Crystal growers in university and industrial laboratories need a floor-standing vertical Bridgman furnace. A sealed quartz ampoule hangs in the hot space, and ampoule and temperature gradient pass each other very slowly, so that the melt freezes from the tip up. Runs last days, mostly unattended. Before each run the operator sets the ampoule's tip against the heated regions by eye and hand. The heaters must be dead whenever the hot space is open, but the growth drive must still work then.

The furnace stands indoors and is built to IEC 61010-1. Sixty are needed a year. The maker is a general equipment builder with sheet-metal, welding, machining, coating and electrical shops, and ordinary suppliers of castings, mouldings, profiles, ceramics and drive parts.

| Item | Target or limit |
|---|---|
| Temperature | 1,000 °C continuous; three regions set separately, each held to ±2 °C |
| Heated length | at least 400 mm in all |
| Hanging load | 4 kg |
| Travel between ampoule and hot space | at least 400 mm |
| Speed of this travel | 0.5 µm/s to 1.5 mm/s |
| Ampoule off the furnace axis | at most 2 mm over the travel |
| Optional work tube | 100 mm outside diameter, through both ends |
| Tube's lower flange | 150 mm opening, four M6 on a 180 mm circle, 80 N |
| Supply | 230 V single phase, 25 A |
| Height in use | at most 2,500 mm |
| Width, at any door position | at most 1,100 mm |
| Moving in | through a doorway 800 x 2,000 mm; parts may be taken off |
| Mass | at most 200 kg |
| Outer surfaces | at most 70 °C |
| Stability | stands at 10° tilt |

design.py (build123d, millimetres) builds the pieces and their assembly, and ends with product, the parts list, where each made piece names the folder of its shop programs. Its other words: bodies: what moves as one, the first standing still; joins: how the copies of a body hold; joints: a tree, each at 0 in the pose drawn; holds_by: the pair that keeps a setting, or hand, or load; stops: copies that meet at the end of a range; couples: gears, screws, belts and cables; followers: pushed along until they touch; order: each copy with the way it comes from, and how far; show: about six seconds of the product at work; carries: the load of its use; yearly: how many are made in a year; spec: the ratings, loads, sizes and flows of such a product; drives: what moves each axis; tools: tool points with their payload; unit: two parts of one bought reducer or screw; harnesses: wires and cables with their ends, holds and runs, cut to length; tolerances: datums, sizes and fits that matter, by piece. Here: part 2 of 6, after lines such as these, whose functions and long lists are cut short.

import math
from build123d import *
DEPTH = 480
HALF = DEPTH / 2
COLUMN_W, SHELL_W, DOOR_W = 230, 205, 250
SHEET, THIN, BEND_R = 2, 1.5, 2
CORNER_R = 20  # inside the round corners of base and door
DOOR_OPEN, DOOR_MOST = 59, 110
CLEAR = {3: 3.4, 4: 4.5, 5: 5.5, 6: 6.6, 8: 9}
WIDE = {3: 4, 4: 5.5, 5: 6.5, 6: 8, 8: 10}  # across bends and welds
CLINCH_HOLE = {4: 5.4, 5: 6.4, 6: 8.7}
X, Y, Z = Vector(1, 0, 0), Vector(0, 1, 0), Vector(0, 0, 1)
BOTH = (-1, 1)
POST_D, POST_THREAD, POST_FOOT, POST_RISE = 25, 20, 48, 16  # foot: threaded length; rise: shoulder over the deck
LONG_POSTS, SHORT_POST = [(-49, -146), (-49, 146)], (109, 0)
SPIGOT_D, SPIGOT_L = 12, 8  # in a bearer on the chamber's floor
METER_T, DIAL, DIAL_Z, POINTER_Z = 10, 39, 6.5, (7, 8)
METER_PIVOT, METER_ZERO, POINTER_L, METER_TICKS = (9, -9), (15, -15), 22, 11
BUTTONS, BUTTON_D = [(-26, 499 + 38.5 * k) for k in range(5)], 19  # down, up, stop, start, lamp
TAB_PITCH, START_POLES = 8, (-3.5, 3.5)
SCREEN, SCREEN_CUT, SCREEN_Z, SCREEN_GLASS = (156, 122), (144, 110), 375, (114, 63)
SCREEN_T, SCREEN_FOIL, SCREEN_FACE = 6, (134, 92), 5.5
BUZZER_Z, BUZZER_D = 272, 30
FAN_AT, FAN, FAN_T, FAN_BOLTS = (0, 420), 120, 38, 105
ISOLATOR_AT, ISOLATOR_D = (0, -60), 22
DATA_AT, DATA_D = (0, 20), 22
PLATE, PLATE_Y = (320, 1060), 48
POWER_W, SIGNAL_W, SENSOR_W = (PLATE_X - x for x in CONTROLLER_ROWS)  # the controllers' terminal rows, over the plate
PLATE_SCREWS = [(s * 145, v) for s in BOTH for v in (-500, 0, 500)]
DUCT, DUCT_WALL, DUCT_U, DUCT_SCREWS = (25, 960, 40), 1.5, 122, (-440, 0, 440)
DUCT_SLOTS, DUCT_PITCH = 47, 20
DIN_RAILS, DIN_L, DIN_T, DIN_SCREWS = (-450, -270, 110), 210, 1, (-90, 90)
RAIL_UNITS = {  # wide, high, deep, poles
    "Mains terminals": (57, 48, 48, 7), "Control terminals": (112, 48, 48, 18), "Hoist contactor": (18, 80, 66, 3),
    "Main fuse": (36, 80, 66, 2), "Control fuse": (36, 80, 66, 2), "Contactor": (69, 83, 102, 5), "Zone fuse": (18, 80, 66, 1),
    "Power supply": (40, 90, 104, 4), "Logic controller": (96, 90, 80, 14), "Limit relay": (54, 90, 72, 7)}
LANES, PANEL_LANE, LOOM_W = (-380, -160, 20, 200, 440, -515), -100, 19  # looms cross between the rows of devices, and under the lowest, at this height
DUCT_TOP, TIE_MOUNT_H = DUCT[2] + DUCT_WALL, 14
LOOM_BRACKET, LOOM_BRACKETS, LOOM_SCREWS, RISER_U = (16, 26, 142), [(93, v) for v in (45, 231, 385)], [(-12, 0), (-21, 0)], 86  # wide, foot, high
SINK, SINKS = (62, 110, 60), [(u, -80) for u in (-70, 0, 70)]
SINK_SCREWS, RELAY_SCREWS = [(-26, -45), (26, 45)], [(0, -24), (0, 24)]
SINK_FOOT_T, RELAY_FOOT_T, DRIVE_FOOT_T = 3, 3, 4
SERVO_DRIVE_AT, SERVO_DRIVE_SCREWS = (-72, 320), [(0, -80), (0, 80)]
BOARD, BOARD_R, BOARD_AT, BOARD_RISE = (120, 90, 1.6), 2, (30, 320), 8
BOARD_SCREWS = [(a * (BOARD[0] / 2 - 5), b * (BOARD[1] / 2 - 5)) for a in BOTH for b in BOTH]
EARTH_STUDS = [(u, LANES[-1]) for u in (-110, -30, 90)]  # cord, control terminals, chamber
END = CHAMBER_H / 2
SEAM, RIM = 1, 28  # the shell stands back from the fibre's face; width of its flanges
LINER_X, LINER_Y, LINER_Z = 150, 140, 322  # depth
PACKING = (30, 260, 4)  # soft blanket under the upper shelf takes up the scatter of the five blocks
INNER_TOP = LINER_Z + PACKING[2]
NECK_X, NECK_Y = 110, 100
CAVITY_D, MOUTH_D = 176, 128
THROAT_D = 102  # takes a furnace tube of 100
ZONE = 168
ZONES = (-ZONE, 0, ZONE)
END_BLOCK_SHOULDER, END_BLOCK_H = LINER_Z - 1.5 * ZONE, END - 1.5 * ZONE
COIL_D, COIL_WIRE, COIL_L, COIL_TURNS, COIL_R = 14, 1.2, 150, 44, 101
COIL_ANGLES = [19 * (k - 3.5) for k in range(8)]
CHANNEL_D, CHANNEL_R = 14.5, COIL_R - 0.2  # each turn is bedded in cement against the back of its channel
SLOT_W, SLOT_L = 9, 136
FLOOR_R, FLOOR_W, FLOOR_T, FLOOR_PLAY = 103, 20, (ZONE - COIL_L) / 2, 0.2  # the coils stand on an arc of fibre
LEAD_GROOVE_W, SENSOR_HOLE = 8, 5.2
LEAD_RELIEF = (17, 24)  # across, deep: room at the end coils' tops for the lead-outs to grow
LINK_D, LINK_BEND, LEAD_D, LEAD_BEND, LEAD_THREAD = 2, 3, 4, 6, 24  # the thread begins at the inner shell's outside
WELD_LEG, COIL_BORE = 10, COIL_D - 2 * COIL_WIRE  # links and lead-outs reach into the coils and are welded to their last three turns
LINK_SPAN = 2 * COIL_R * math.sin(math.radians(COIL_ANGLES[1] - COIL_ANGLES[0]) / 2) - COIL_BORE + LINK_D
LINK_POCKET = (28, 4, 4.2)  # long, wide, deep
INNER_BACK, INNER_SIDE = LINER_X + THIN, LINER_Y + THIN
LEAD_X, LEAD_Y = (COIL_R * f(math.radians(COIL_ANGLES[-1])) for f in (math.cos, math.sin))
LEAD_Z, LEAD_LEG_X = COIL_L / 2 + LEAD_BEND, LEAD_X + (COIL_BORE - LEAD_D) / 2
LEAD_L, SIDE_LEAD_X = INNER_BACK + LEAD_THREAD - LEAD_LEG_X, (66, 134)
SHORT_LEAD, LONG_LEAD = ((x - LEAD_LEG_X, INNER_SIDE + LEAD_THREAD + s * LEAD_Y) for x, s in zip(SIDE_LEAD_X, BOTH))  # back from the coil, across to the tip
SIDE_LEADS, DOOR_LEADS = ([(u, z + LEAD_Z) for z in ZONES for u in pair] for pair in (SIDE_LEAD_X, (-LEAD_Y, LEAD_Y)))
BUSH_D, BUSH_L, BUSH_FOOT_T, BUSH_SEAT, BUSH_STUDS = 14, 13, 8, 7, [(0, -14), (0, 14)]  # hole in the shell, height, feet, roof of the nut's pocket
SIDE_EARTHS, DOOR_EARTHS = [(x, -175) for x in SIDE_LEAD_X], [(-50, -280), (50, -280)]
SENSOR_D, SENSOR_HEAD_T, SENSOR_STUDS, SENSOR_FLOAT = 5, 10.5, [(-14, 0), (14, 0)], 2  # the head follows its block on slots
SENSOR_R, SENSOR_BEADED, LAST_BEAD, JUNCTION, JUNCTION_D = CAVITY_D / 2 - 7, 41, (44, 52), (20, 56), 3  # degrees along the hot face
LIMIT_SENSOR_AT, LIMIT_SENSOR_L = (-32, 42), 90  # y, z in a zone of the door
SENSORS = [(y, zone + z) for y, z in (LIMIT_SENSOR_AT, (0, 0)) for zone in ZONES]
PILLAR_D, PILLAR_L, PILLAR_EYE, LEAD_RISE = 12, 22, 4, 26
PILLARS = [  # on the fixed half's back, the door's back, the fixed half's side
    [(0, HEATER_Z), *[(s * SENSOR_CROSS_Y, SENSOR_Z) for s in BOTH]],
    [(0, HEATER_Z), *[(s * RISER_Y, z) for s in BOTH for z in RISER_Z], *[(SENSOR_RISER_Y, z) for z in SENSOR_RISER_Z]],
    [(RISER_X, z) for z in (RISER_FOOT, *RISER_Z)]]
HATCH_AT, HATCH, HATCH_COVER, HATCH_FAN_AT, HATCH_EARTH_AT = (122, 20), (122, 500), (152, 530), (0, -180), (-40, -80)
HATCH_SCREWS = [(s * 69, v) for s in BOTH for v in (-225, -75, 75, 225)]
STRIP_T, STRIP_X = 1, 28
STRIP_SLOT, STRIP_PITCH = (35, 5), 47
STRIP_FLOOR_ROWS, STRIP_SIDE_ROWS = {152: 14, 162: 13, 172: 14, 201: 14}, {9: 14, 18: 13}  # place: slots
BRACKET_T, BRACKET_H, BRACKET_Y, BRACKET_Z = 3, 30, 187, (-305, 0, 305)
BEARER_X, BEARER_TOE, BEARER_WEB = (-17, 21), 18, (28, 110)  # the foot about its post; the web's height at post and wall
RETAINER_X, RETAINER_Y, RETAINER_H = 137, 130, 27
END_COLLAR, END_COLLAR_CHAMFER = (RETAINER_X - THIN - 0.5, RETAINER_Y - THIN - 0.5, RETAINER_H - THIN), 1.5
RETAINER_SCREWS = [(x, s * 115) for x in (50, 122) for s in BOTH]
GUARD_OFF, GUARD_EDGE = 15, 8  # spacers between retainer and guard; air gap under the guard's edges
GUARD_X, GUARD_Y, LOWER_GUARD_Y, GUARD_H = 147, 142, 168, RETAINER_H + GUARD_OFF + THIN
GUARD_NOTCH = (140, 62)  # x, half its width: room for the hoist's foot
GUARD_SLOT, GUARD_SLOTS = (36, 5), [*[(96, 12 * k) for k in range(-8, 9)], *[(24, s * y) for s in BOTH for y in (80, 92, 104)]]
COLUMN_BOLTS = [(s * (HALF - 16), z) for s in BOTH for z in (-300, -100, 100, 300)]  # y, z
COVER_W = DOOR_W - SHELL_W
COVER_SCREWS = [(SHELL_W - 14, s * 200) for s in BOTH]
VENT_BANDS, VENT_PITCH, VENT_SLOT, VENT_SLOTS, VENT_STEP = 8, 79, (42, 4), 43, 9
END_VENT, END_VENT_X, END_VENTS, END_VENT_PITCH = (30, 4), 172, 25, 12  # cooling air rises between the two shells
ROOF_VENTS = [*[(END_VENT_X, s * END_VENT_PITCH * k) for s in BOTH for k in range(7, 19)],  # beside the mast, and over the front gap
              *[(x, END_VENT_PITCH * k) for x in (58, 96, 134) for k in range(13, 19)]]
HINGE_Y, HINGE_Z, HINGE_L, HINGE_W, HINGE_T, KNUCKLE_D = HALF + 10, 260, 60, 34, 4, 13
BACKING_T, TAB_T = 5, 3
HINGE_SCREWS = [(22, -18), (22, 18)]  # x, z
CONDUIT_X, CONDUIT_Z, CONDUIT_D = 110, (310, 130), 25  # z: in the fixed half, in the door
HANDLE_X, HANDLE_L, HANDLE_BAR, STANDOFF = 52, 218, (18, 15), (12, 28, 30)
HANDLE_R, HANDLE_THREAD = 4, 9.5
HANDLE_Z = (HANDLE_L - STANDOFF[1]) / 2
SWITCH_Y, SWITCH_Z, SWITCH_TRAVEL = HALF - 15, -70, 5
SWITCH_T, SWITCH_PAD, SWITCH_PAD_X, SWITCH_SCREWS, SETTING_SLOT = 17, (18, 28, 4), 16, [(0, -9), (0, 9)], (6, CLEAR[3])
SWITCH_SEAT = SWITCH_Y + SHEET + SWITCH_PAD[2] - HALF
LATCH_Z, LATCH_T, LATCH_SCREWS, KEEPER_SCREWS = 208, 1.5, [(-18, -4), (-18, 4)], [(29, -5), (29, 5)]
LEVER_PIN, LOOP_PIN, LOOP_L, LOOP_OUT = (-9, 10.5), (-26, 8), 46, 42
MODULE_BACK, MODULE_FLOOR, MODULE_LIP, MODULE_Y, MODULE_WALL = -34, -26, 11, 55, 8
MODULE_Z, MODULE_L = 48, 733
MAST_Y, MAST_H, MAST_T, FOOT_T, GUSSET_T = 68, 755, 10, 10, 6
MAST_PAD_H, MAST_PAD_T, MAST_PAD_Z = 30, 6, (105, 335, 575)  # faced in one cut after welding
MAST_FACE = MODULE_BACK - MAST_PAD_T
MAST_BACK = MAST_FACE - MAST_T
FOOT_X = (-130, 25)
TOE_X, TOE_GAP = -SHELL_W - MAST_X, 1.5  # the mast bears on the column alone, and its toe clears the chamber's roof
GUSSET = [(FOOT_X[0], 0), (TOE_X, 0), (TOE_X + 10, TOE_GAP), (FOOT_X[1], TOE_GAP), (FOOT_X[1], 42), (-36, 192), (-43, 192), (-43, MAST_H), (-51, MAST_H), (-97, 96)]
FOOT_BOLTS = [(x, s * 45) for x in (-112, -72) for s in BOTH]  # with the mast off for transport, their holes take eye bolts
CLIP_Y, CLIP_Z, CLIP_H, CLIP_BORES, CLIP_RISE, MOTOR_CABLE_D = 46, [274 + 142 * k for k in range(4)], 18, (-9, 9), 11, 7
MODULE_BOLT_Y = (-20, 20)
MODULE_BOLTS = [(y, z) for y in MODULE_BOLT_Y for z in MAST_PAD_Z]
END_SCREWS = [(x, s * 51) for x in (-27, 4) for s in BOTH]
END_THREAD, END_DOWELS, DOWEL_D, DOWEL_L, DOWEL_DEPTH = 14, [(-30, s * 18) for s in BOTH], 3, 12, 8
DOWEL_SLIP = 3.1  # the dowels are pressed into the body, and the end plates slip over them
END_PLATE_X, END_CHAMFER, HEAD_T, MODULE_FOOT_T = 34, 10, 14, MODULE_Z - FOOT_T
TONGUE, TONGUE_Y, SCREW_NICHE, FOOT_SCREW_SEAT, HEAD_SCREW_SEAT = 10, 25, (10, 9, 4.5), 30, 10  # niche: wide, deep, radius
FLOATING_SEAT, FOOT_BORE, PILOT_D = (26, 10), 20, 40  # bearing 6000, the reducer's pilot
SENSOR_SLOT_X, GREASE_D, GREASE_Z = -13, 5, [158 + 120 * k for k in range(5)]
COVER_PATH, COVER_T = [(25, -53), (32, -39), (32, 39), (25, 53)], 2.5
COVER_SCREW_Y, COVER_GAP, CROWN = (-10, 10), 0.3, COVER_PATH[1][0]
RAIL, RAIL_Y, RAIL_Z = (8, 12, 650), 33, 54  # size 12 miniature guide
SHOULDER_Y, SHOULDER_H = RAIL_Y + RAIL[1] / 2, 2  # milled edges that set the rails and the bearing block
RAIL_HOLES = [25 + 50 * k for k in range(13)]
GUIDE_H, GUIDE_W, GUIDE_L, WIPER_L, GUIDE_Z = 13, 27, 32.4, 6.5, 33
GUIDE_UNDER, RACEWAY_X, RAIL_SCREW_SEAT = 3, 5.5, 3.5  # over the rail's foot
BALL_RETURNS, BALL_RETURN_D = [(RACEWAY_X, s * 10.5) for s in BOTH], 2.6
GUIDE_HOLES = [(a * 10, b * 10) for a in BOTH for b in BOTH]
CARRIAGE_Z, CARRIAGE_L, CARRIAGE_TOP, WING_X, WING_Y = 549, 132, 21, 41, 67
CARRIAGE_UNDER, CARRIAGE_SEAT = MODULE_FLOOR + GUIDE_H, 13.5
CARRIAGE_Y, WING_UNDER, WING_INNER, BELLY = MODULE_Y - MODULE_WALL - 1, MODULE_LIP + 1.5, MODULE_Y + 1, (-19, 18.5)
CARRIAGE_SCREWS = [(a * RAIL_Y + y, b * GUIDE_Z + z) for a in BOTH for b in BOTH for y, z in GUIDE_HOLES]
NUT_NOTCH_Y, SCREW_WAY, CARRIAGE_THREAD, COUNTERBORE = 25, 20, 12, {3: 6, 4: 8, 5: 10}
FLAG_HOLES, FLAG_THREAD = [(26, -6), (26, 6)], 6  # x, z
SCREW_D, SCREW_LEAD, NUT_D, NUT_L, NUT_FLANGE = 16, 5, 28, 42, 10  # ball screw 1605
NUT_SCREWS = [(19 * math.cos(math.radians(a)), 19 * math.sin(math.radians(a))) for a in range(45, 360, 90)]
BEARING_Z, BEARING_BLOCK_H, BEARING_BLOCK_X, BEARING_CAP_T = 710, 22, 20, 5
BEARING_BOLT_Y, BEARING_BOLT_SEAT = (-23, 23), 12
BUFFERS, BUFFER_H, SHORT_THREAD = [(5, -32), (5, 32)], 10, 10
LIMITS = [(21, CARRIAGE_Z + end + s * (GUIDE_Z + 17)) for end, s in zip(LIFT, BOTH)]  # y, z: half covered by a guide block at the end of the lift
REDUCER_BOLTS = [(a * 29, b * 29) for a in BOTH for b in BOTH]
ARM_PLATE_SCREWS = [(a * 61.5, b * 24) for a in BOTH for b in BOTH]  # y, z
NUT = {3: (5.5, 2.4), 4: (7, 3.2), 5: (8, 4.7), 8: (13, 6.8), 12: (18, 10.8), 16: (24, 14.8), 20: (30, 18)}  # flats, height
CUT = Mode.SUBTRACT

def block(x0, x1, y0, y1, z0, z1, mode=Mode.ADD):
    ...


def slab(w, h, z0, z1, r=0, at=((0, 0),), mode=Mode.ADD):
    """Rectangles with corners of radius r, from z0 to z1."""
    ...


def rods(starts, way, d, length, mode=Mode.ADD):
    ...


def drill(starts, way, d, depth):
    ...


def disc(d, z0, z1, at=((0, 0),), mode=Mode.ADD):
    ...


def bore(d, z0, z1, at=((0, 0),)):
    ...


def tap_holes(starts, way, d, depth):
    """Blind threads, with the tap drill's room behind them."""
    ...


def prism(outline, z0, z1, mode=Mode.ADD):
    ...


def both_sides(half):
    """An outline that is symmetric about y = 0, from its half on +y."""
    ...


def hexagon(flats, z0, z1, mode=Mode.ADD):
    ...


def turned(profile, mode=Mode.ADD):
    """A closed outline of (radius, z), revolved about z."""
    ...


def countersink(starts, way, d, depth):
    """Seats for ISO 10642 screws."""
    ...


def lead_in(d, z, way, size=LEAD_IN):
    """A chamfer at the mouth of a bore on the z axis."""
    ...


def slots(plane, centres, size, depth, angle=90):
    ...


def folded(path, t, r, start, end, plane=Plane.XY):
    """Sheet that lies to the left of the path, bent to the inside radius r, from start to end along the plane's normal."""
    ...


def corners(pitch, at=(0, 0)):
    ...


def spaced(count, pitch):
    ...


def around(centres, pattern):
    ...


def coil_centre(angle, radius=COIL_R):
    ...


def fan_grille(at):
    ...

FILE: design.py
def make_ammeter_window():
    with BuildPart() as p:
        slab(DIAL, DIAL, METER_T - 1, METER_T, 1)
        bore(3, DIAL_Z, METER_T, [METER_ZERO])
    return p.part


def make_ammeter_adjuster():
    with BuildPart() as p:
        disc(3, DIAL_Z, METER_T)
        disc(6, METER_T, METER_T + 1.5)
        slab(6, 0.8, METER_T + 0.7, METER_T + 1.5, mode=CUT)
    return p.part


def make_push_button(poles=(0,)):
    with BuildPart() as p:
        turned([(0, -32), (8, -32), (8, -18), (BUTTON_D / 2, -18), (BUTTON_D / 2, 0), (11, 0), (11, 1), (9.5, 2.5),
                (7.5, 2.5), (7.5, 1.5), (7, 1.5), (7, 3), (6.3, 3.6), (0, 3.6)])
        slab(0.5, 2.8, -40, -32, at=[(u, v) for u in spaced(2, TAB_PITCH) for v in poles])
    return p.part


def make_touch_screen():
    with BuildPart() as p:
        slab(*SCREEN, 0, SCREEN_T, 7)
        chamfer(p.edges().group_by(Axis.Z)[-1], 1.5)
        slab(*SCREEN_FOIL, SCREEN_FACE, SCREEN_T, 4, mode=CUT)
        slab(*SCREEN_GLASS, SCREEN_FACE - 1, SCREEN_T, mode=CUT)
        slab(SCREEN_CUT[0] - 0.6, SCREEN_CUT[1] - 0.6, -32, 0)
    return p.part


def make_buzzer():
    with BuildPart() as p:
        turned([(0, -36), (12, -36), (12, -18), (BUZZER_D / 2, -18), (BUZZER_D / 2, 0), (19, 0), (19, 1.5), (16.5, 4), (13, 4), (13, 3), (0, 3)])
        with BuildSketch(Plane.XY.offset(3)):
            Circle(1.5)
            for radius in (5, 9):  # sound slots
                for start in (-40, 140):
                    SlotArc(Edge.make_circle(radius, start_angle=start, end_angle=start + 80), 1.6)
        extrude(amount=-2, mode=CUT)
    return p.part


def make_fan_frame():
    with BuildPart() as p:
        slab(FAN, FAN, -FAN_T, 0, 6)
        bore(FAN - 4, -FAN_T, 0)
        slab(FAN - 2, 6, -3, 0)
        slab(6, FAN - 2, -3, 0)
        disc(52, -4, 0)
        disc(40, -28, -4)  # stator
        bore(4, -12, 0, corners(FAN_BOLTS))
        bore(4, -FAN_T, 12 - FAN_T, corners(FAN_BOLTS))
    return p.part


def make_fan_impeller():
    with BuildPart() as p:
        disc(54, -35, -5)
        with PolarLocations(40, 5):
            with Locations(Location((0, 0, -20), (40, 0, 0))):
                Box(30, 34, 1.5)
        bore(40.2, -28, -5)
    return p.part


def make_isolator():
    with BuildPart() as p:
        slab(64, 64, 0, 6, 5)
        disc(ISOLATOR_D, -14, 0)
        bore(8.1, -10, 6)
    return p.part


def make_isolator_contacts():
    with BuildPart() as p:
        slab(46, 56, -62, -9, 3)
        bore(ISOLATOR_D, -14, -9)
    return p.part


def make_isolator_knob():
    with BuildPart() as p:
        disc(44, 6, 12)
        slab(12, 48, 12, 28, 4)
        disc(8, -9, 6)
    return p.part


def make_data_socket():
    with BuildPart() as p:
        disc(28, 0, 4)
        disc(DATA_D, -26, 0)
        slab(12, 8.5, -10, 4, mode=CUT)
    return p.part


# Switchgear: the mounting plate's face is z = 0
def make_mounting_plate():
    tapped = [*around([(0, v) for v in DIN_RAILS], [(u, 0) for u in DIN_SCREWS]), *around(SINKS, SINK_SCREWS),
              *[(s * DUCT_U, v) for s in BOTH for v in DUCT_SCREWS], *around([SERVO_DRIVE_AT], SERVO_DRIVE_SCREWS), *around(LOOM_BRACKETS, LOOM_SCREWS)]
    with BuildPart() as p:
        slab(*PLATE, -SHEET, 0, 4)
        bore(WIDE[5], -SHEET, 0, PLATE_SCREWS)
        bore(4, -SHEET, 0, tapped)
        bore(4.2, -SHEET, 0, around([BOARD_AT], BOARD_SCREWS))
        bore(5, -SHEET, 0, EARTH_STUDS)
    return p.part


def make_din_rail():
    """EN 60715, 35 x 7.5."""
    with BuildPart() as p:
        folded([(-17.5, 6.5), (-13.5, 6.5), (-13.5, 0), (13.5, 0), (13.5, 6.5), (17.5, 6.5)], DIN_T, 0.8, -DIN_L / 2, DIN_L / 2, Plane.YZ)
        bore(WIDE[4], 0, DIN_T, [(u, 0) for u in DIN_SCREWS])
    return p.part


def make_wire_duct():
    w, length, h = DUCT
    with BuildPart() as p:
        slab(w, length, 0, h)
        slab(w - 2 * DUCT_WALL, length, DUCT_WALL, h, mode=CUT)
        slab(1, length, h - 5, h - 3, at=[(s * w / 2, 0) for s in BOTH], mode=CUT)  # the cover's catches
        slab(w, 8, 10, h, at=[(0, v) for v in spaced(DUCT_SLOTS, DUCT_PITCH)], mode=CUT)
        slab(w, 40, 10, h, at=[(0, v) for v in (*LANES[:5], PANEL_LANE)], mode=CUT)  # fingers broken out for the looms
        bore(WIDE[4], 0, DUCT_WALL, [(0, v) for v in DUCT_SCREWS])
    return p.part


def make_duct_cover():
    w, length, h = DUCT
    with BuildPart() as p:
        slab(w + 2, length, h - 5, DUCT_TOP)
        slab(w, length, h - 3, h, mode=CUT)
        slab(w - 1, length, h - 5, h - 3, mode=CUT)
    return p.part


def make_tie_mount():
    """The loom lies along x."""
    with BuildPart() as p:
        slab(16, 16, 0, 2, 2)
        slab(9, 8, 2, TIE_MOUNT_H)
        slab(5, 8, TIE_MOUNT_H - 4, TIE_MOUNT_H - 2, mode=CUT)
    return p.part


def make_loom_bracket():
    """Carries the three looms behind the controllers, each tied to a bridge between two slots."""
    w, foot, h = LOOM_BRACKET
    with BuildPart() as p:
        folded([(-foot, 0), (0, 0), (0, h)], SHEET, BEND_R, -w / 2, w / 2, Plane.XZ)
        slots(Plane.YZ, [(0, z + 4 * s) for z in (POWER_W, SIGNAL_W, SENSOR_W) for s in BOTH], (9, 3), SHEET, 0)
        bore(CLEAR[4], 0, SHEET, LOOM_SCREWS)
    return p.part


def rail_terminal(name, pole, side):
    """The mouth of a terminal on the lower or upper side of a device."""
    w, h, depth, count = RAIL_UNITS[name]
    return w * ((pole - 0.5) / count - 0.5), side * h / 2, round(0.7 * depth) - 12


def make_rail_unit(name):
    """A device for the 35 rail, with a row of terminals on each shoulder."""
    w, h, depth, count = RAIL_UNITS[name]
    shoulder = round(0.7 * depth)
    with BuildPart() as p:
        slab(w, h, 4.5, shoulder)
        slab(w, h - 26, shoulder, depth)
        slab(w, 35.1, 6.4, 7.5, mode=CUT)
        slab(w, 33.8, 4.5, 6.4, mode=CUT)  # catches under the rail's edges
        for s in BOTH:
            mouths = [rail_terminal(name, pole + 1, s) for pole in range(count)]
            bore(4.5, shoulder - 4, shoulder, [(u, v - 6 * s) for u, v, _ in mouths])
            drill(mouths, -s * Y, 4.5, 3)
    return p.part


def make_heat_sink():
    w, length, h = SINK
    with BuildPart() as p:
        slab(w, length, 0, SINK_FOOT_T)
        slab(8, length, SINK_FOOT_T, h)
        slab(44, length, h - 8, h)
        for z in range(10, h - 10, 7):
            slab(44, length, z, z + 2)
        bore(WIDE[4], 0, SINK_FOOT_T, SINK_SCREWS)
        bore(4, h - 10, h, RELAY_SCREWS)
    return p.part


def make_solid_state_relay():
    with BuildPart() as p:
        slab(44, 58, 0, 24, 2)
        slab(10, 12, RELAY_FOOT_T, 24, at=RELAY_SCREWS, mode=CUT)
        bore(CLEAR[4], 0, RELAY_FOOT_T, RELAY_SCREWS)
        slab(12, 14, 18, 24, at=[(a * 14, b * 22) for a in BOTH for b in BOTH], mode=CUT)  # terminals
    return p.part


def make_servo_drive():
    with BuildPart() as p:
        slab(45, 172, 0, DRIVE_FOOT_T)
        slab(45, 148, DRIVE_FOOT_T, 135, 2)
        slab(12, 36, 135, 145, at=[(s * 11, -35) for s in BOTH])  # sockets for mains and signals
        slab(12, 10, 30, 60, at=[(s * 12, 79) for s in BOTH])  # for encoder and motor
        bore(WIDE[4], 0, DRIVE_FOOT_T, SERVO_DRIVE_SCREWS)
    return p.part


def make_relay_board():
    with BuildPart() as p:
        slab(BOARD[0], BOARD[1], 0, BOARD[2], BOARD_R)
        bore(3.2, 0, BOARD[2], BOARD_SCREWS)
    return p.part


# ================================================================ chamber
def wall(side):
    """A shell's front or rear wall on the side -1 or 1, flanged at the parting face and at the back."""
    path = [(SEAM, side * (HALF - RIM)), (SEAM, side * HALF), (SHELL_W, side * HALF), (SHELL_W, side * (HALF - RIM))]
    folded(path[::-side], SHEET, BEND_R, -END, END)


def wall_holes(side, places, d):
    drill([(x, side * HALF, z) for x, z in places], -side * Y, d, SHEET)


def hinge_holes(side):
    wall_holes(side, around([(0, s * HINGE_Z) for s in BOTH], HINGE_SCREWS), WIDE[5])
    wall_holes(side, [(CONDUIT_X, s * CONDUIT_Z[side > 0]) for s in BOTH], CONDUIT_D + 0.4)


def fixed_wall(side):
    wall(side)
    drill([(SHELL_W, y, z) for y, z in COLUMN_BOLTS if y * side > 0], -X, CLINCH_HOLE[6], SHEET)
    drill([(SEAM, side * SWITCH_Y, SWITCH_Z)], X, 10, SHEET)


def make_chamber_front_wall():
    with BuildPart() as p:
        fixed_wall(1)
        wall_holes(1, [(-x, s * LATCH_Z + z) for x, z in LATCH_SCREWS for s in BOTH], 3)
    return p.part


def make_chamber_rear_wall():
    with BuildPart() as p:
        fixed_wall(-1)
        hinge_holes(-1)
        with BuildSketch(Plane.XZ.offset(HALF)):
            with Locations(HATCH_AT):
                RectangleRounded(*HATCH, 6)
        extrude(amount=-SHEET, mode=CUT)
        wall_holes(-1, around([HATCH_AT], HATCH_SCREWS), CLINCH_HOLE[4])
    return p.part


def make_hatch_cover():
    with BuildPart() as p:
        slab(*HATCH_COVER, 0, THIN, 4)
        bore(WIDE[4], 0, THIN, HATCH_SCREWS)
        bore(5, 0, THIN, [HATCH_EARTH_AT])
        fan_grille(HATCH_FAN_AT)
    return p.part


def make_door_front_wall():
    with BuildPart() as p:
        wall(-1)
        wall_holes(-1, around([(0, s * LATCH_Z) for s in BOTH], KEEPER_SCREWS), 3)
        wall_holes(-1, [(HANDLE_X, s * HANDLE_Z) for s in BOTH], CLEAR[5] + 0.5)
    return p.part


def make_door_rear_wall():
    with BuildPart() as p:
        wall(1)
        hinge_holes(1)
    return p.part


def end_plate(vents=None):
    """Closes a shell between its walls; the outer face is z = 0, and a lip is folded in beside the liner's neck."""
    lip = HALF - RIM - 0.3
    slab(SHELL_W - SEAM - 2 * SHEET, DEPTH - 2 * SHEET, -SHEET, 0, BEND_R, [((SHELL_W + SEAM) / 2, 0)])
    block(0, SEAM + 5, -lip - SHEET, lip + SHEET, -SHEET, 0, CUT)  # bend reliefs
    folded([(SHELL_W, 0), (SEAM, 0), (SEAM, -RIM)], SHEET, BEND_R, -lip, lip, Plane.XZ)
    block(0, NECK_X + 1, -NECK_Y - 1, NECK_Y + 1, -RIM, 0, CUT)
    bore(CLINCH_HOLE[5], -SHEET, 0, RETAINER_SCREWS)
    slots(Plane.XY, vents or [(END_VENT_X, y) for y in spaced(END_VENTS, END_VENT_PITCH)], END_VENT, SHEET, angle=0)


def make_chamber_roof():
    with BuildPart() as p:
        end_plate(ROOF_VENTS)
    return p.part


def make_chamber_floor():
    with BuildPart() as p:
        end_plate()
        bore(POST_D + 3, -SHEET, 0, [(-x, y) for x, y in LONG_POSTS])
    return p.part


def make_front_post_bearer():
    """Leads the chamber's weight from its wall into a long post, past the thin floor. Origin on the post's shoulder"""
    (x0, x1), (low, high), reach = BEARER_X, BEARER_WEB, HALF - SHEET - LONG_POSTS[1][1]
    with BuildPart() as p:
        folded([(x0, 0), (x1, 0), (x1, high)], BRACKET_T, BRACKET_T, -reach, BEARER_TOE, Plane.XZ)
        with BuildSketch(Plane.YZ):
            Polygon((-BEARER_TOE, low), (0, low), (reach - 10, high), (-BEARER_TOE, high), align=None)
        extrude(amount=x1, mode=CUT)
        bore(SPIGOT_D + 2, 0, BRACKET_T)
    return p.part


def make_rear_post_bearer():
    front = make_front_post_bearer()
    with BuildPart() as p:
        mirror(front, Plane.XZ)
    return p.part


def make_door_end_plate():
    with BuildPart() as p:
        end_plate()
        bore(WIDE[4], -SHEET, 0, COVER_SCREWS)
    return p.part


def make_liner_bracket():
    """Origin at its screw"""
    reach = HALF - SHEET - BRACKET_Y
    with BuildPart() as p:
        folded([(28, reach), (0, reach), (0, -10)], BRACKET_T, BRACKET_T, -BRACKET_H / 2, BRACKET_H / 2)
        drill([(0, 0, 0)], X, 4, BRACKET_T)
    return p.part


def make_hinge_backing():
    with BuildPart() as p:
        slab(24, 50, 0, BACKING_T, 2)
        bore(5, 0, BACKING_T, [(0, z) for _, z in HINGE_SCREWS])
    return p.part


def inner_shell():
    tab, face = BRACKET_Y + 10, STRIP_X + THIN
    edges = [-LINER_Z, *[z + s * BRACKET_H / 2 for z in BRACKET_Z for s in BOTH], INNER_TOP]
    folded(both_sides([(face, tab), (face, INNER_SIDE), (INNER_BACK, INNER_SIDE)]), THIN, BEND_R, -LINER_Z, INNER_TOP)
    for low, high in zip(edges[::2], edges[1::2]):  # leaves three tabs a side
        block(0, face + 4, -tab, tab, low, high, CUT)
    drill([(STRIP_X, s * BRACKET_Y, z) for s in BOTH for z in BRACKET_Z], X, WIDE[4], THIN)


def make_inner_shell():
    """The door's."""
    with BuildPart() as p:
        inner_shell()
        studs = around(SENSORS, SENSOR_STUDS) + around(DOOR_LEADS, BUSH_STUDS) + PILLARS[1]
        for places, d in ((DOOR_LEADS, BUSH_D), (SENSORS, SENSOR_D + 2 * SENSOR_FLOAT + 1), (studs, 3), (DOOR_EARTHS, 5)):
            drill([(LINER_X, y, z) for y, z in places], X, d, THIN)
    return p.part


def make_fixed_inner_shell():
    """The lead-outs slide into three slots in its rear side, which the terminal bushes then bridge."""
    with BuildPart() as p:
        inner_shell()
        drill([(LINER_X, y, z) for y, z in PILLARS[0]], X, 3, THIN)
        slots(Plane.XZ.offset(INNER_SIDE), [(0, z + LEAD_Z) for z in ZONES], (2 * SIDE_LEAD_X[1] + BUSH_D, BUSH_D), THIN, angle=0)
        for places, d in ((around(SIDE_LEADS, BUSH_STUDS) + PILLARS[2], 3), (SIDE_EARTHS, 5)):
            drill([(x, -LINER_Y, z) for x, z in places], -Y, d, THIN)
    return p.part


def make_liner_shelf():
    with BuildPart() as p:
        block(STRIP_X + THIN + 4, INNER_BACK, -LINER_Y - THIN, LINER_Y + THIN, 0, THIN)
        fillet(p.edges().filter_by(Axis.Z).group_by(Axis.X)[-1], BEND_R + THIN)
        block(0, NECK_X + 1, -NECK_Y - 1, NECK_Y + 1, 0, THIN, CUT)
    return p.part


def make_slotted_strip():
    """A channel across the air gap, from the liner to the wall's flange."""
    half, outer, edge = END - RIM - 1, HALF - RIM - 1, SEAM + SHEET
    with BuildPart() as p:
        folded([(edge, LINER_Y), (STRIP_X, LINER_Y), (STRIP_X, outer), (edge, outer)], STRIP_T, STRIP_T, -half, half)
        for plane, rows in ((Plane.YZ.offset(STRIP_X), STRIP_FLOOR_ROWS), (Plane.XZ.offset(-outer), STRIP_SIDE_ROWS)):
            slots(plane, [(u, z) for u, count in rows.items() for z in spaced(count, STRIP_PITCH)], STRIP_SLOT, STRIP_T)
        drill([(STRIP_X, BRACKET_Y, z) for z in BRACKET_Z], -X, WIDE[4], STRIP_T)
    return p.part


LINER_OUTLINE = both_sides([(0, LINER_Y - 0.2), (LINER_X - 3, LINER_Y - 0.2), (LINER_X, LINER_Y - 3.2)])  # back corners clear the inner shell's bends


def along_coils(radius, width, z0, z1, mode=Mode.ADD):
    """An arc with round ends, from the first coil to the last."""
    with BuildSketch(Plane.XY.offset(z0)) as arc:
        SlotArc(Edge.make_circle(radius, start_angle=COIL_ANGLES[0], end_angle=COIL_ANGLES[-1]), width)
    extrude(arc.sketch, z1 - z0, dir=Z, mode=mode)


def zone_block(lead_ways):
    """Half of one zone: eight coils lie behind fibre lips and radiate through slots. The lead-outs follow lead_ways in its top."""
    top, (relief, depth) = ZONE / 2, LEAD_RELIEF
    prism(LINER_OUTLINE, -top, top)
    bore(CAVITY_D, -top, top)
    drill([coil_centre(a, CHANNEL_R) - Z * top for a in COIL_ANGLES], Z, CHANNEL_D, ZONE)
    with BuildSketch(*[Plane(coil_centre(a), x_dir=Z, z_dir=-coil_centre(a)) for a in COIL_ANGLES]) as mouths:
        SlotOverall(SLOT_L, SLOT_W)
    extrude(mouths.sketch, COIL_R - CAVITY_D / 2 + 2, mode=CUT)
    along_coils(FLOOR_R, FLOOR_W, -top, FLOOR_T - top, CUT)
    along_coils(COIL_R, LEAD_GROOVE_W, COIL_L / 2, top, CUT)  # for the upper links
    bore(relief, top - depth, top, [(LEAD_X, s * LEAD_Y) for s in BOTH])
    with BuildSketch(Plane.XY.offset(COIL_L / 2)) as grooves:
        for way in lead_ways:
            for a, b in zip(way, way[1:]):
                SlotCenterPoint((Vector(a) + Vector(b)) / 2, b, LEAD_GROOVE_W)
    extrude(grooves.sketch, top - COIL_L / 2, dir=Z, mode=CUT)


DOOR_LEAD_WAYS = [[(LEAD_X, s * LEAD_Y), (LINER_X + 6, s * LEAD_Y)] for s in BOTH]
SIDE_LEAD_WAYS = [[(LEAD_X, s * LEAD_Y), (x, s * LEAD_Y), (x, -LINER_Y - 6)] for x, s in zip(SIDE_LEAD_X, BOTH)]
SENSOR_MOUTHS = [(LINER_X, 0, 0), (LINER_X, *LIMIT_SENSOR_AT)]


def make_zone_block():
    """The door's."""
    with BuildPart() as p:
        zone_block(DOOR_LEAD_WAYS)
        drill(SENSOR_MOUTHS, -X, SENSOR_HOLE, LINER_X)
    return p.part


def make_fixed_zone_block():
    with BuildPart() as p:
        zone_block(SIDE_LEAD_WAYS)
    return p.part


COIL_GAPS = [Pos((coil_centre(a) + coil_centre(b)) / 2) * Rot(0, 0, (a + b) / 2) for a, b in zip(COIL_ANGLES, COIL_ANGLES[1:])]


def make_coil_floor():
    """Closes a zone block from below: it carries the coils, and parts their links from the zone beneath"""
    with BuildPart() as p:
        along_coils(FLOOR_R, FLOOR_W - 2 * FLOOR_PLAY, -FLOOR_T, 0)
        slots(Plane.XY, COIL_GAPS[::2], LINK_POCKET[:2], LINK_POCKET[2])
    return p.part


def make_liner_packing():
    with BuildPart() as p:
        slab(*PACKING[:2], 0, PACKING[2])
    return p.part


def make_end_block():
    with BuildPart() as p:
        prism(LINER_OUTLINE, 0, END_BLOCK_SHOULDER)
        block(0, NECK_X, -NECK_Y, NECK_Y, END_BLOCK_SHOULDER, END_BLOCK_H)
        bore(THROAT_D, 0, END_BLOCK_H)
    return p.part


def make_end_collar():
    x, y, height = END_COLLAR
    with BuildPart() as p:
        block(0, x, -y, y, 0, height)
        chamfer(p.edges().group_by(Axis.Z)[-1].sort_by(Axis.X)[1:], END_COLLAR_CHAMFER)
        bore(MOUTH_D, 0, height)
        bore(WIDE[5], 0, height, RETAINER_SCREWS)
    return p.part


def throat_cap(x, y, low, high):
    """Half a folded cap round a throat, open at the parting face."""
    bend = THIN + BEND_R
    folded([(y, low), (y, high), (-y, high), (-y, low)], THIN, BEND_R, SEAM, x - bend, Plane.YZ)
    folded([(x, low), (x, high), (SEAM, high)], THIN, BEND_R, bend - y, y - bend, Plane.XZ)
    for s in BOTH:  # the side flanges close the corners
        block(x - bend, x, s * y, s * (y - THIN), low, high - bend - 1)
    bore(MOUTH_D + 4, 0, high)
    bore(WIDE[5], 0, high, RETAINER_SCREWS)


def make_end_retainer():
    with BuildPart() as p:
        throat_cap(RETAINER_X, RETAINER_Y, 0, RETAINER_H)
    return p.part


def throat_guard(y):
    """Keeps hands off a retainer; air passes under its edges and through its slots."""
    throat_cap(GUARD_X, y, GUARD_EDGE, GUARD_H)
    slots(Plane.XY.offset(GUARD_H), GUARD_SLOTS, GUARD_SLOT, THIN, angle=0)


def make_upper_throat_guard():
    """The fixed half's, beside the hoist's foot."""
    x, y = GUARD_NOTCH
    with BuildPart() as p:
        throat_guard(GUARD_Y)
        block(x, GUARD_X + 1, -y, y, 0, GUARD_H + 1, CUT)
    return p.part


def make_lower_throat_guard():
    """The fixed half's, round the long posts. Its ends at the parting face still need flanges."""
    with BuildPart() as p:
        throat_guard(LOWER_GUARD_Y)
        bore(POST_D + 3, 0, GUARD_H, [(-x, y) for x, y in LONG_POSTS])
    return p.part


def make_door_throat_guard():
    with BuildPart() as p:
        throat_guard(GUARD_Y)
    return p.part


def make_heating_coil():
    with BuildPart() as p:
        disc(COIL_D, 0, COIL_L)
        bore(COIL_BORE, 0, COIL_L)
    return p.part


def bent_wire(corners, d, radius):
    """Wire along the corners of its centre line."""
    with BuildLine() as path:
        FilletPolyline(*corners, radius=radius)
    with BuildSketch(Plane(path.line @ 0, z_dir=path.line % 0)) as section:
        Circle(d / 2)
    sweep(section.sketch, path.line)


def make_coil_link():
    """A staple from one coil to the next; origin level with their ends."""
    y = LINK_SPAN / 2
    with BuildPart() as p:
        bent_wire([(0, -y, -WELD_LEG), (0, -y, LINK_BEND), (0, y, LINK_BEND), (0, y, -WELD_LEG)], LINK_D, LINK_BEND)
    return p.part


def make_lead_out():
    """The door's. Origin at the threaded tip."""
    with BuildPart() as p:
        bent_wire([(0, 0, 0), (0, 0, -LEAD_L), (0, -LEAD_BEND - WELD_LEG, -LEAD_L)], LEAD_D, LEAD_BEND)
    return p.part


def side_lead_out(reach, across):
    bent_wire([(0, 0, 0), (0, 0, -across), (-reach, 0, -across), (-reach, -LEAD_BEND - WELD_LEG, -across)], LEAD_D, LEAD_BEND)


def make_short_lead_out():
    with BuildPart() as p:
        side_lead_out(*SHORT_LEAD)
    return p.part


def make_long_lead_out():
    with BuildPart() as p:
        side_lead_out(*LONG_LEAD)
    return p.part


def make_terminal_bush():
    """Screwed to the inner shell. A nut in its pocket and one on its top clamp the lead-out, so that spanner and cable don't load the coil."""
    with BuildPart() as p:
        slab(18, 38, 0, BUSH_FOOT_T, 4)
        disc(16, BUSH_FOOT_T, BUSH_L)
        bore(CLEAR[4], 0, BUSH_L)
        hexagon(NUT[LEAD_D][0] + 0.3, 0, BUSH_SEAT, CUT)
        slots(Plane.XY, BUSH_STUDS, SETTING_SLOT, BUSH_FOOT_T)
    return p.part


def make_lead_pillar():
    with BuildPart() as p:
        disc(PILLAR_D, 0, PILLAR_L)
        chamfer(p.edges().sort_by(Axis.Z)[-1], 1)
        for way in (X, Y):  # eyes for the lacing cord
            drill([Z * (PILLAR_L - 5) - way * PILLAR_D / 2], way, PILLAR_EYE, PILLAR_D)
        bore(3, 0, 11)
    return p.part


def along_hot_face(d, start, end, mode=Mode.ADD):
    """A round length of a thermocouple, from one angle to another about the bore's axis."""
    with BuildSketch(Plane.XZ.rotated((0, 0, start))) as section:
        with Locations((SENSOR_R, 0)):
            Circle(d / 2)
    revolve(section.sketch, Axis.Z, end - start, mode=mode)


def sensor_stem(length):
    rods([(INNER_BACK + SENSOR_HEAD_T, 0, 0)], -X, SENSOR_D, length)


def make_limit_thermocouple():
    with BuildPart() as p:
        sensor_stem(LIMIT_SENSOR_L)
    return p.part


def make_zone_thermocouple():
    """Beaded from its head through the liner, and bent along the hot face."""
    with BuildPart() as p:
        sensor_stem(INNER_BACK + SENSOR_HEAD_T - SENSOR_R + 3)
        along_hot_face(SENSOR_D - 0.5, 0, SENSOR_BEADED)
        along_hot_face(JUNCTION_D, *JUNCTION, CUT)
    return p.part


def make_thermocouple_junction():
    with BuildPart() as p:
        along_hot_face(JUNCTION_D, *JUNCTION)
    return p.part


def make_thermocouple_bead():
    with BuildPart() as p:
        along_hot_face(SENSOR_D, *LAST_BEAD)
        along_hot_face(JUNCTION_D, *JUNCTION, CUT)
    return p.part


def make_thermocouple_head():
    with BuildPart() as p:
        disc(40, 0, SENSOR_HEAD_T)
        slab(8, 8, SENSOR_HEAD_T, SENSOR_HEAD_T + 8, at=[(0, -11), (0, 11)])  # terminals
        bore(SENSOR_D + 0.1, 0, SENSOR_HEAD_T)
        slots(Plane.XY, SENSOR_STUDS, (3 + 2 * SENSOR_FLOAT, CLEAR[3]), SENSOR_HEAD_T)
    return p.part


def make_door_cover():
    """Origin on the door shell's back."""
    centres = [(y, z) for y in spaced(VENT_SLOTS, VENT_STEP) for z in spaced(VENT_BANDS, VENT_PITCH)]
    with BuildPart() as p:
        folded([(0, -HALF), (COVER_W, -HALF), (COVER_W, HALF), (0, HALF)], THIN, CORNER_R, -END, END)
        slots(Plane.YZ.offset(COVER_W), centres, VENT_SLOT, THIN)
    return p.part


def make_door_cover_end():
    with BuildPart() as p:
        block(0, COVER_W - THIN, THIN - HALF, HALF - THIN, -SHEET, 0)
        fillet(p.edges().filter_by(Axis.Z).group_by(Axis.X)[-1], CORNER_R)
    return p.part


def make_door_cover_tab():
    """Origin at its screw"""
    with BuildPart() as p:
        slab(44, 18, -TAB_T, 0, 2, [(14, 0)])
        bore(4, -TAB_T, 0)
    return p.part


def hinge_leaf(side, knuckles):
    """Origin on the pin."""
    wall_y = HALF - HINGE_Y
    block(side * 3, side * HINGE_W, wall_y, wall_y + HINGE_T, -HINGE_L / 2, HINGE_L / 2)
    for z0, z1 in knuckles:
        disc(KNUCKLE_D, z0, z1)
        block(side * 3, side * 6, wall_y, 0, z0, z1)
    countersink([(side * x, wall_y + HINGE_T, z) for x, z in HINGE_SCREWS], -Y, 5, HINGE_T)


def make_hinge_frame_leaf():
    with BuildPart() as p:
        hinge_leaf(-1, [(-HINGE_L / 2, -10), (10.1, HINGE_L / 2)])
        block(-17, 0, HALF - HINGE_Y, 0, -10, 10.1, CUT)
        disc(7, -HINGE_L / 2, HINGE_L / 2)
    return p.part


def make_hinge_door_leaf():
    with BuildPart() as p:
        hinge_leaf(1, [(-10, 10)])
        with Locations(Rot(0, 0, -DOOR_MOST)):  # the lug meets the fixed half's wall when the door is wide open
            block(-15, 0, -5, 0, -9, 9)
            block(-15, -9, HALF - HINGE_Y, 0, -9, 9)
        bore(7.06, -10, 10)
    return p.part


def make_handle_bar():
    w, t = HANDLE_BAR
    with BuildPart() as p:
        slab(w, HANDLE_L, 0, t)
        fillet(p.edges().filter_by(Axis.Y).group_by(Axis.Z)[-1], HANDLE_R)
        tap_holes([(0, s * HANDLE_Z, 0) for s in BOTH], Z, 5, HANDLE_THREAD)
    return p.part


def make_handle_standoff():
    w, length, h = STANDOFF
    with BuildPart() as p:
        slab(w, length, 0, h)
        bore(CLEAR[5], 0, h)
    return p.part


# Toggle latch: x along the wall from the seam, z out of the wall
def make_latch_base():
    x, z = LEVER_PIN
    with BuildPart() as p:
        block(-36, -5, -9, 9, 0, LATCH_T)
        for s in BOTH:
            block(x - 4, x + 4, s * 7.5, s * 9, 0, z)
            rods([(x, s * 7.5, z)], s * Y, 8, 1.5)
        rods([(x, -10.8, z)], Y, 3, 21.6)
        bore(CLEAR[3], 0, LATCH_T, LATCH_SCREWS)
    return p.part


def make_latch_lever():
    x, z = LEVER_PIN
    with BuildPart() as p:
        with BuildSketch(Plane.XZ) as side:
            Polygon((-46, 13), (-46, 9), (-34, 2.5), (-20, 2.5), (x + 4, 7), (x + 4, 16), (-30, 16), align=None)
            fillet(side.vertices().sort_by(Axis.X)[2:], 3)
        extrude(amount=10.6, both=True)
        with BuildSketch(Plane.XZ):
            Polygon((-47, 11.5), (-47, 0), (0, 0), (0, 14.7), (-30, 14.7), align=None)
        extrude(amount=9.1, both=True, mode=CUT)
        slab(8, 16, 12, 17, 2, [(LATCH_SCREWS[0][0], 0)], CUT)
        block(-33, -31.5, -9.1, 9.1, LATCH_T, 5)  # rests on the base when shut
        drill([(u, -11, w) for u, w in (LEVER_PIN, LOOP_PIN)], Y, 3.1, 22)
    return p.part


def make_latch_loop():
    """Origin on its pin."""
    with BuildPart() as p:
        with BuildSketch(Plane.XZ.offset(10.8), Plane.XZ.offset(-12.8)):
            with Locations((LOOP_L / 2, 0)):
                SlotCenterToCenter(LOOP_L, 7)
        extrude(amount=2)
        rods([(0, -14, 0), (LOOP_L, -14, 0)], Y, 3, 28)
    return p.part


def make_latch_keeper():
    hook = LOOP_PIN[0] + LOOP_L - 1.5
    with BuildPart() as p:
        slab(26, 19, 0, LATCH_T, 3, [(21, 0)])
        with BuildSketch(Plane.XZ):
            Polygon((10, LATCH_T), (hook, LATCH_T), (hook, 10), (hook + 1.5, 11), (hook + 1.5, 12.5), (hook - 2, 12.5), align=None)
        extrude(amount=6, both=True)
        slots(Plane.XY, KEEPER_SCREWS, SETTING_SLOT, LATCH_T, angle=0)
    return p.part


def make_door_switch():
    """Origin on the plunger's axis at the parting face; its slots set the trip point."""
    with BuildPart() as p:
        block(SEAM + SHEET + 2.5, 25, SWITCH_SEAT, SWITCH_SEAT + SWITCH_T, -14, 14)
        drill([(0, 0, 0)], X, 8.1, 12 + SWITCH_TRAVEL + 1)
        slots(Plane.XZ, around([(SWITCH_PAD_X, 0)], SWITCH_SCREWS), SETTING_SLOT, SWITCH_T, angle=0)
    return p.part


def make_switch_pad():
    with BuildPart() as p:
        slab(*SWITCH_PAD[:2], 0, SWITCH_PAD[2], 2)
        bore(3, 0, SWITCH_PAD[2], SWITCH_SCREWS)
    return p.part


def make_switch_plunger():
    with BuildPart() as p:
        rods([(12, 0, 0)], -X, 8, 12 + SEAM + SWITCH_TRAVEL)
        fillet(p.edges().sort_by(Axis.X)[0], 3)
    return p.part


# ================================================================ hoist
def make_mast_foot():
    with BuildPart() as p:
        block(*FOOT_X, -MAST_Y, MAST_Y, 0, FOOT_T)
        bore(WIDE[8], 0, FOOT_T, FOOT_BOLTS)
        slab(58, 58, 0, FOOT_T, 8, [(-90, 0)], CUT)  # round the sockets
        block(TOE_X, FOOT_X[1], -MAST_Y, MAST_Y, 0, TOE_GAP, CUT)
    return p.part

def make_mast_back():
    with BuildPart() as p:
        block(MAST_BACK, MAST_FACE, -MAST_Y, MAST_Y, FOOT_T, MAST_H)
        drill([(MAST_BACK, y, z) for y, z in MODULE_BOLTS], X, CLEAR[5], MAST_T)
        drill([(MAST_BACK, y, z) for y, z in LIMITS], X, CLEAR[8], MAST_T)
        drill([(MAST_BACK, CLIP_Y, z) for z in CLIP_Z], X, 4, MAST_T)
    return p.part


def make_mast_pad():
    with BuildPart() as p:
        slab(2 * MAST_Y, MAST_PAD_H, 0, MAST_PAD_T)
        bore(WIDE[5], 0, MAST_PAD_T, [(y, 0) for y in MODULE_BOLT_Y])
    return p.part


def make_cable_clamp():
    with BuildPart() as p:
        slab(32, 14, 0, CLIP_H, 2)
        drill([(u, -7, CLIP_RISE) for u in CLIP_BORES], Y, MOTOR_CABLE_D, 14)
        bore(CLEAR[4], 0, CLIP_H)
    return p.part


def make_mast_gusset():
    with BuildPart() as p:
        with BuildSketch():
            Polygon(*GUSSET, align=None)
        extrude(amount=GUSSET_T)
    return p.part


def module_section(floor=MODULE_FLOOR, shoulder=SHOULDER_Y):
    """Extruded channel with a sensor slot and two flutes along each side."""
    inner, step = MODULE_Y - MODULE_WALL, MODULE_FLOOR + SHOULDER_H
    with BuildSketch() as section:
        Polygon(*both_sides([(MODULE_BACK, MODULE_Y), (MODULE_LIP, MODULE_Y), (MODULE_LIP, inner), (step, inner), (step, shoulder), (floor, shoulder)]), align=None)
        fillet([v for v in section.vertices() if abs(v.Y) > shoulder + 1], 1)
        for depth, size in ((1, (3, 2)), (3.25, (6, 2.5))):
            with Locations(*[(SENSOR_SLOT_X, s * (MODULE_Y - depth)) for s in BOTH]):
                Rectangle(*size, mode=CUT)
        with Locations(*[(x, s * MODULE_Y) for x in (-31, -22) for s in BOTH]):
            Circle(0.8, mode=CUT)
    return section.sketch


FLOOR_THREADS = {  # y, z along the module's body
    3: [(s * RAIL_Y, RAIL_Z - MODULE_Z + z) for s in BOTH for z in RAIL_HOLES],
    5: [(y, z - MODULE_Z) for y, z in MODULE_BOLTS + [(y, BEARING_Z + BEARING_BLOCK_H / 2) for y in BEARING_BOLT_Y]],
    8: [(y, z - MODULE_Z) for y, z in LIMITS],
}


def dowel_holes(z, way, d):
    drill([(x, y, z) for x, y in END_DOWELS], way, d, DOWEL_DEPTH)


def make_module_body():
    section = module_section()
    with BuildPart() as p:
        extrude(section, MODULE_L, dir=Z)
        for d, places in FLOOR_THREADS.items():
            drill([(MODULE_BACK, y, z) for y, z in places], X, d, MODULE_WALL)
        for s in BOTH:
            drill([(SENSOR_SLOT_X, s * MODULE_Y, z) for z in GREASE_Z], -s * Y, GREASE_D, MODULE_WALL)
        for z, way in ((0, Z), (MODULE_L, -Z)):
            tap_holes([(x, y, z) for x, y in END_SCREWS], way, 4, END_THREAD)
            dowel_holes(z, way, DOWEL_D)
    return p.part


def make_module_cover():
    with BuildPart() as p:
        folded(COVER_PATH, COVER_T, BEND_R, COVER_GAP, MODULE_L - COVER_GAP)
        drill([(CROWN, y, TONGUE / 2) for y in COVER_SCREW_Y], -X, WIDE[3], COVER_T)
        countersink([(CROWN, y, MODULE_L - TONGUE / 2) for y in COVER_SCREW_Y], -X, 3, COVER_T)
    return p.part


END_OUTLINE = both_sides([(MODULE_BACK, MODULE_Y), (END_PLATE_X - END_CHAMFER, MODULE_Y), (END_PLATE_X, MODULE_Y - END_CHAMFER)])
TONGUE_X = (CARRIAGE_TOP + 0.5, CROWN - COVER_T)


def module_end(thickness, seat):
    """An end plate below z = 0, with a tongue above it that carries the cover; its screws bear at the depth seat."""
    w, deep, r = SCREW_NICHE
    prism(END_OUTLINE, -thickness, 0)
    block(*TONGUE_X, -TONGUE_Y, TONGUE_Y, 0, TONGUE)
    drill([(TONGUE_X[0], y, TONGUE / 2) for y in COVER_SCREW_Y], X, 3, TONGUE_X[1] - TONGUE_X[0])
    bore(CLEAR[4], -thickness, 0, END_SCREWS)
    slab(w, 2 * deep, -thickness, -seat, r, [(x, math.copysign(MODULE_Y, y)) for x, y in END_SCREWS], CUT)
    dowel_holes(0, -Z, DOWEL_SLIP)


def make_module_foot():
    d, depth = FLOATING_SEAT
    with BuildPart() as p:
        module_end(MODULE_FOOT_T, FOOT_SCREW_SEAT)
        bore(d, -depth, 0)
        lead_in(d, 0, -Z)
        bore(FOOT_BORE, -MODULE_FOOT_T, 0)
        tap_holes([(x, y, 0) for x, y in BUFFERS], -Z, 4, SHORT_THREAD)
    return p.part


def make_module_head():
    with BuildPart() as p:
        module_end(HEAD_T, HEAD_SCREW_SEAT)
        bore(PILOT_D, -HEAD_T, 0)
        lead_in(PILOT_D, -HEAD_T, Z)
        bore(5, -HEAD_T, 0, REDUCER_BOLTS)
    return p.part


def make_guide_rail():
    h, w, length = RAIL
    with BuildPart() as p:
        block(0, h, -w / 2, w / 2, 0, length)
        bore(2.4, 0, length, [(RACEWAY_X, s * w / 2) for s in BOTH])  # raceways
        drill([(0, 0, z) for z in RAIL_HOLES], X, 3.5, h)
        drill([(RAIL_SCREW_SEAT, 0, z) for z in RAIL_HOLES], X, COUNTERBORE[3], h)
    return p.part


def make_guide_block():
    h, w, _ = RAIL
    with BuildPart() as p:
        block(GUIDE_UNDER, GUIDE_H, -GUIDE_W / 2, GUIDE_W / 2, -GUIDE_L / 2, GUIDE_L / 2)
        block(0, h + 0.04, -w / 2 - 0.04, w / 2 + 0.04, -GUIDE_L / 2, GUIDE_L / 2, CUT)
        disc(2.3, -GUIDE_L / 2, GUIDE_L / 2, [(RACEWAY_X, s * w / 2) for s in BOTH])  # ball rows
        bore(BALL_RETURN_D, -GUIDE_L / 2, GUIDE_L / 2, BALL_RETURNS)
        drill([(GUIDE_H, y, z) for y, z in GUIDE_HOLES], -X, 3, 4.2)
    return p.part


def make_guide_wiper():
    """End cap of a guide block: it turns the balls back, and its lip wipes the rail."""
    h, w, _ = RAIL
    with BuildPart() as p:
        block(GUIDE_UNDER, GUIDE_H - 0.3, 0.3 - GUIDE_W / 2, GUIDE_W / 2 - 0.3, 0, WIPER_L)
        block(0, h + 0.04, -w / 2 - 0.04, w / 2 + 0.04, 0, WIPER_L, CUT)
        disc(BALL_RETURN_D, -2, 0, BALL_RETURNS)  # spigots
        bore(2, 0, WIPER_L, [((h + GUIDE_H) / 2, 0)])  # oil hole
    return p.part


def make_carriage():
    half, flange = CARRIAGE_L / 2, NUT_FLANGE - CARRIAGE_L / 2
    side = [BELLY, (CARRIAGE_UNDER, BELLY[1]), (CARRIAGE_UNDER, CARRIAGE_Y), (WING_UNDER, CARRIAGE_Y), (WING_UNDER, WING_Y),
            (WING_X, WING_Y), (WING_X, WING_INNER), (CARRIAGE_TOP, WING_INNER)]
    with BuildPart() as p:
        prism(both_sides(side), -half, half)
        block(BELLY[0], CARRIAGE_TOP, -NUT_NOTCH_Y, NUT_NOTCH_Y, -half, flange, CUT)
        bore(NUT_D, flange, NUT_L + 2 - half)
        lead_in(NUT_D, flange, Z)
        bore(SCREW_WAY, -half, half)
        tap_holes([(x, y, flange) for x, y in NUT_SCREWS], Z, 5, CARRIAGE_THREAD)
        drill([(CARRIAGE_TOP, y, z) for y, z in CARRIAGE_SCREWS], -X, CLEAR[3], CARRIAGE_TOP - CARRIAGE_UNDER)
        drill([(CARRIAGE_SEAT, y, z) for y, z in CARRIAGE_SCREWS], X, COUNTERBORE[3], CARRIAGE_TOP - CARRIAGE_SEAT)
        tap_holes([(WING_X, y, z) for y, z in ARM_PLATE_SCREWS], -X, 5, CARRIAGE_THREAD)
        for s in BOTH:  # for a sensor flag
            tap_holes([(x, s * WING_Y, z) for x, z in FLAG_HOLES], -s * Y, 3, FLAG_THREAD)
    return p.part
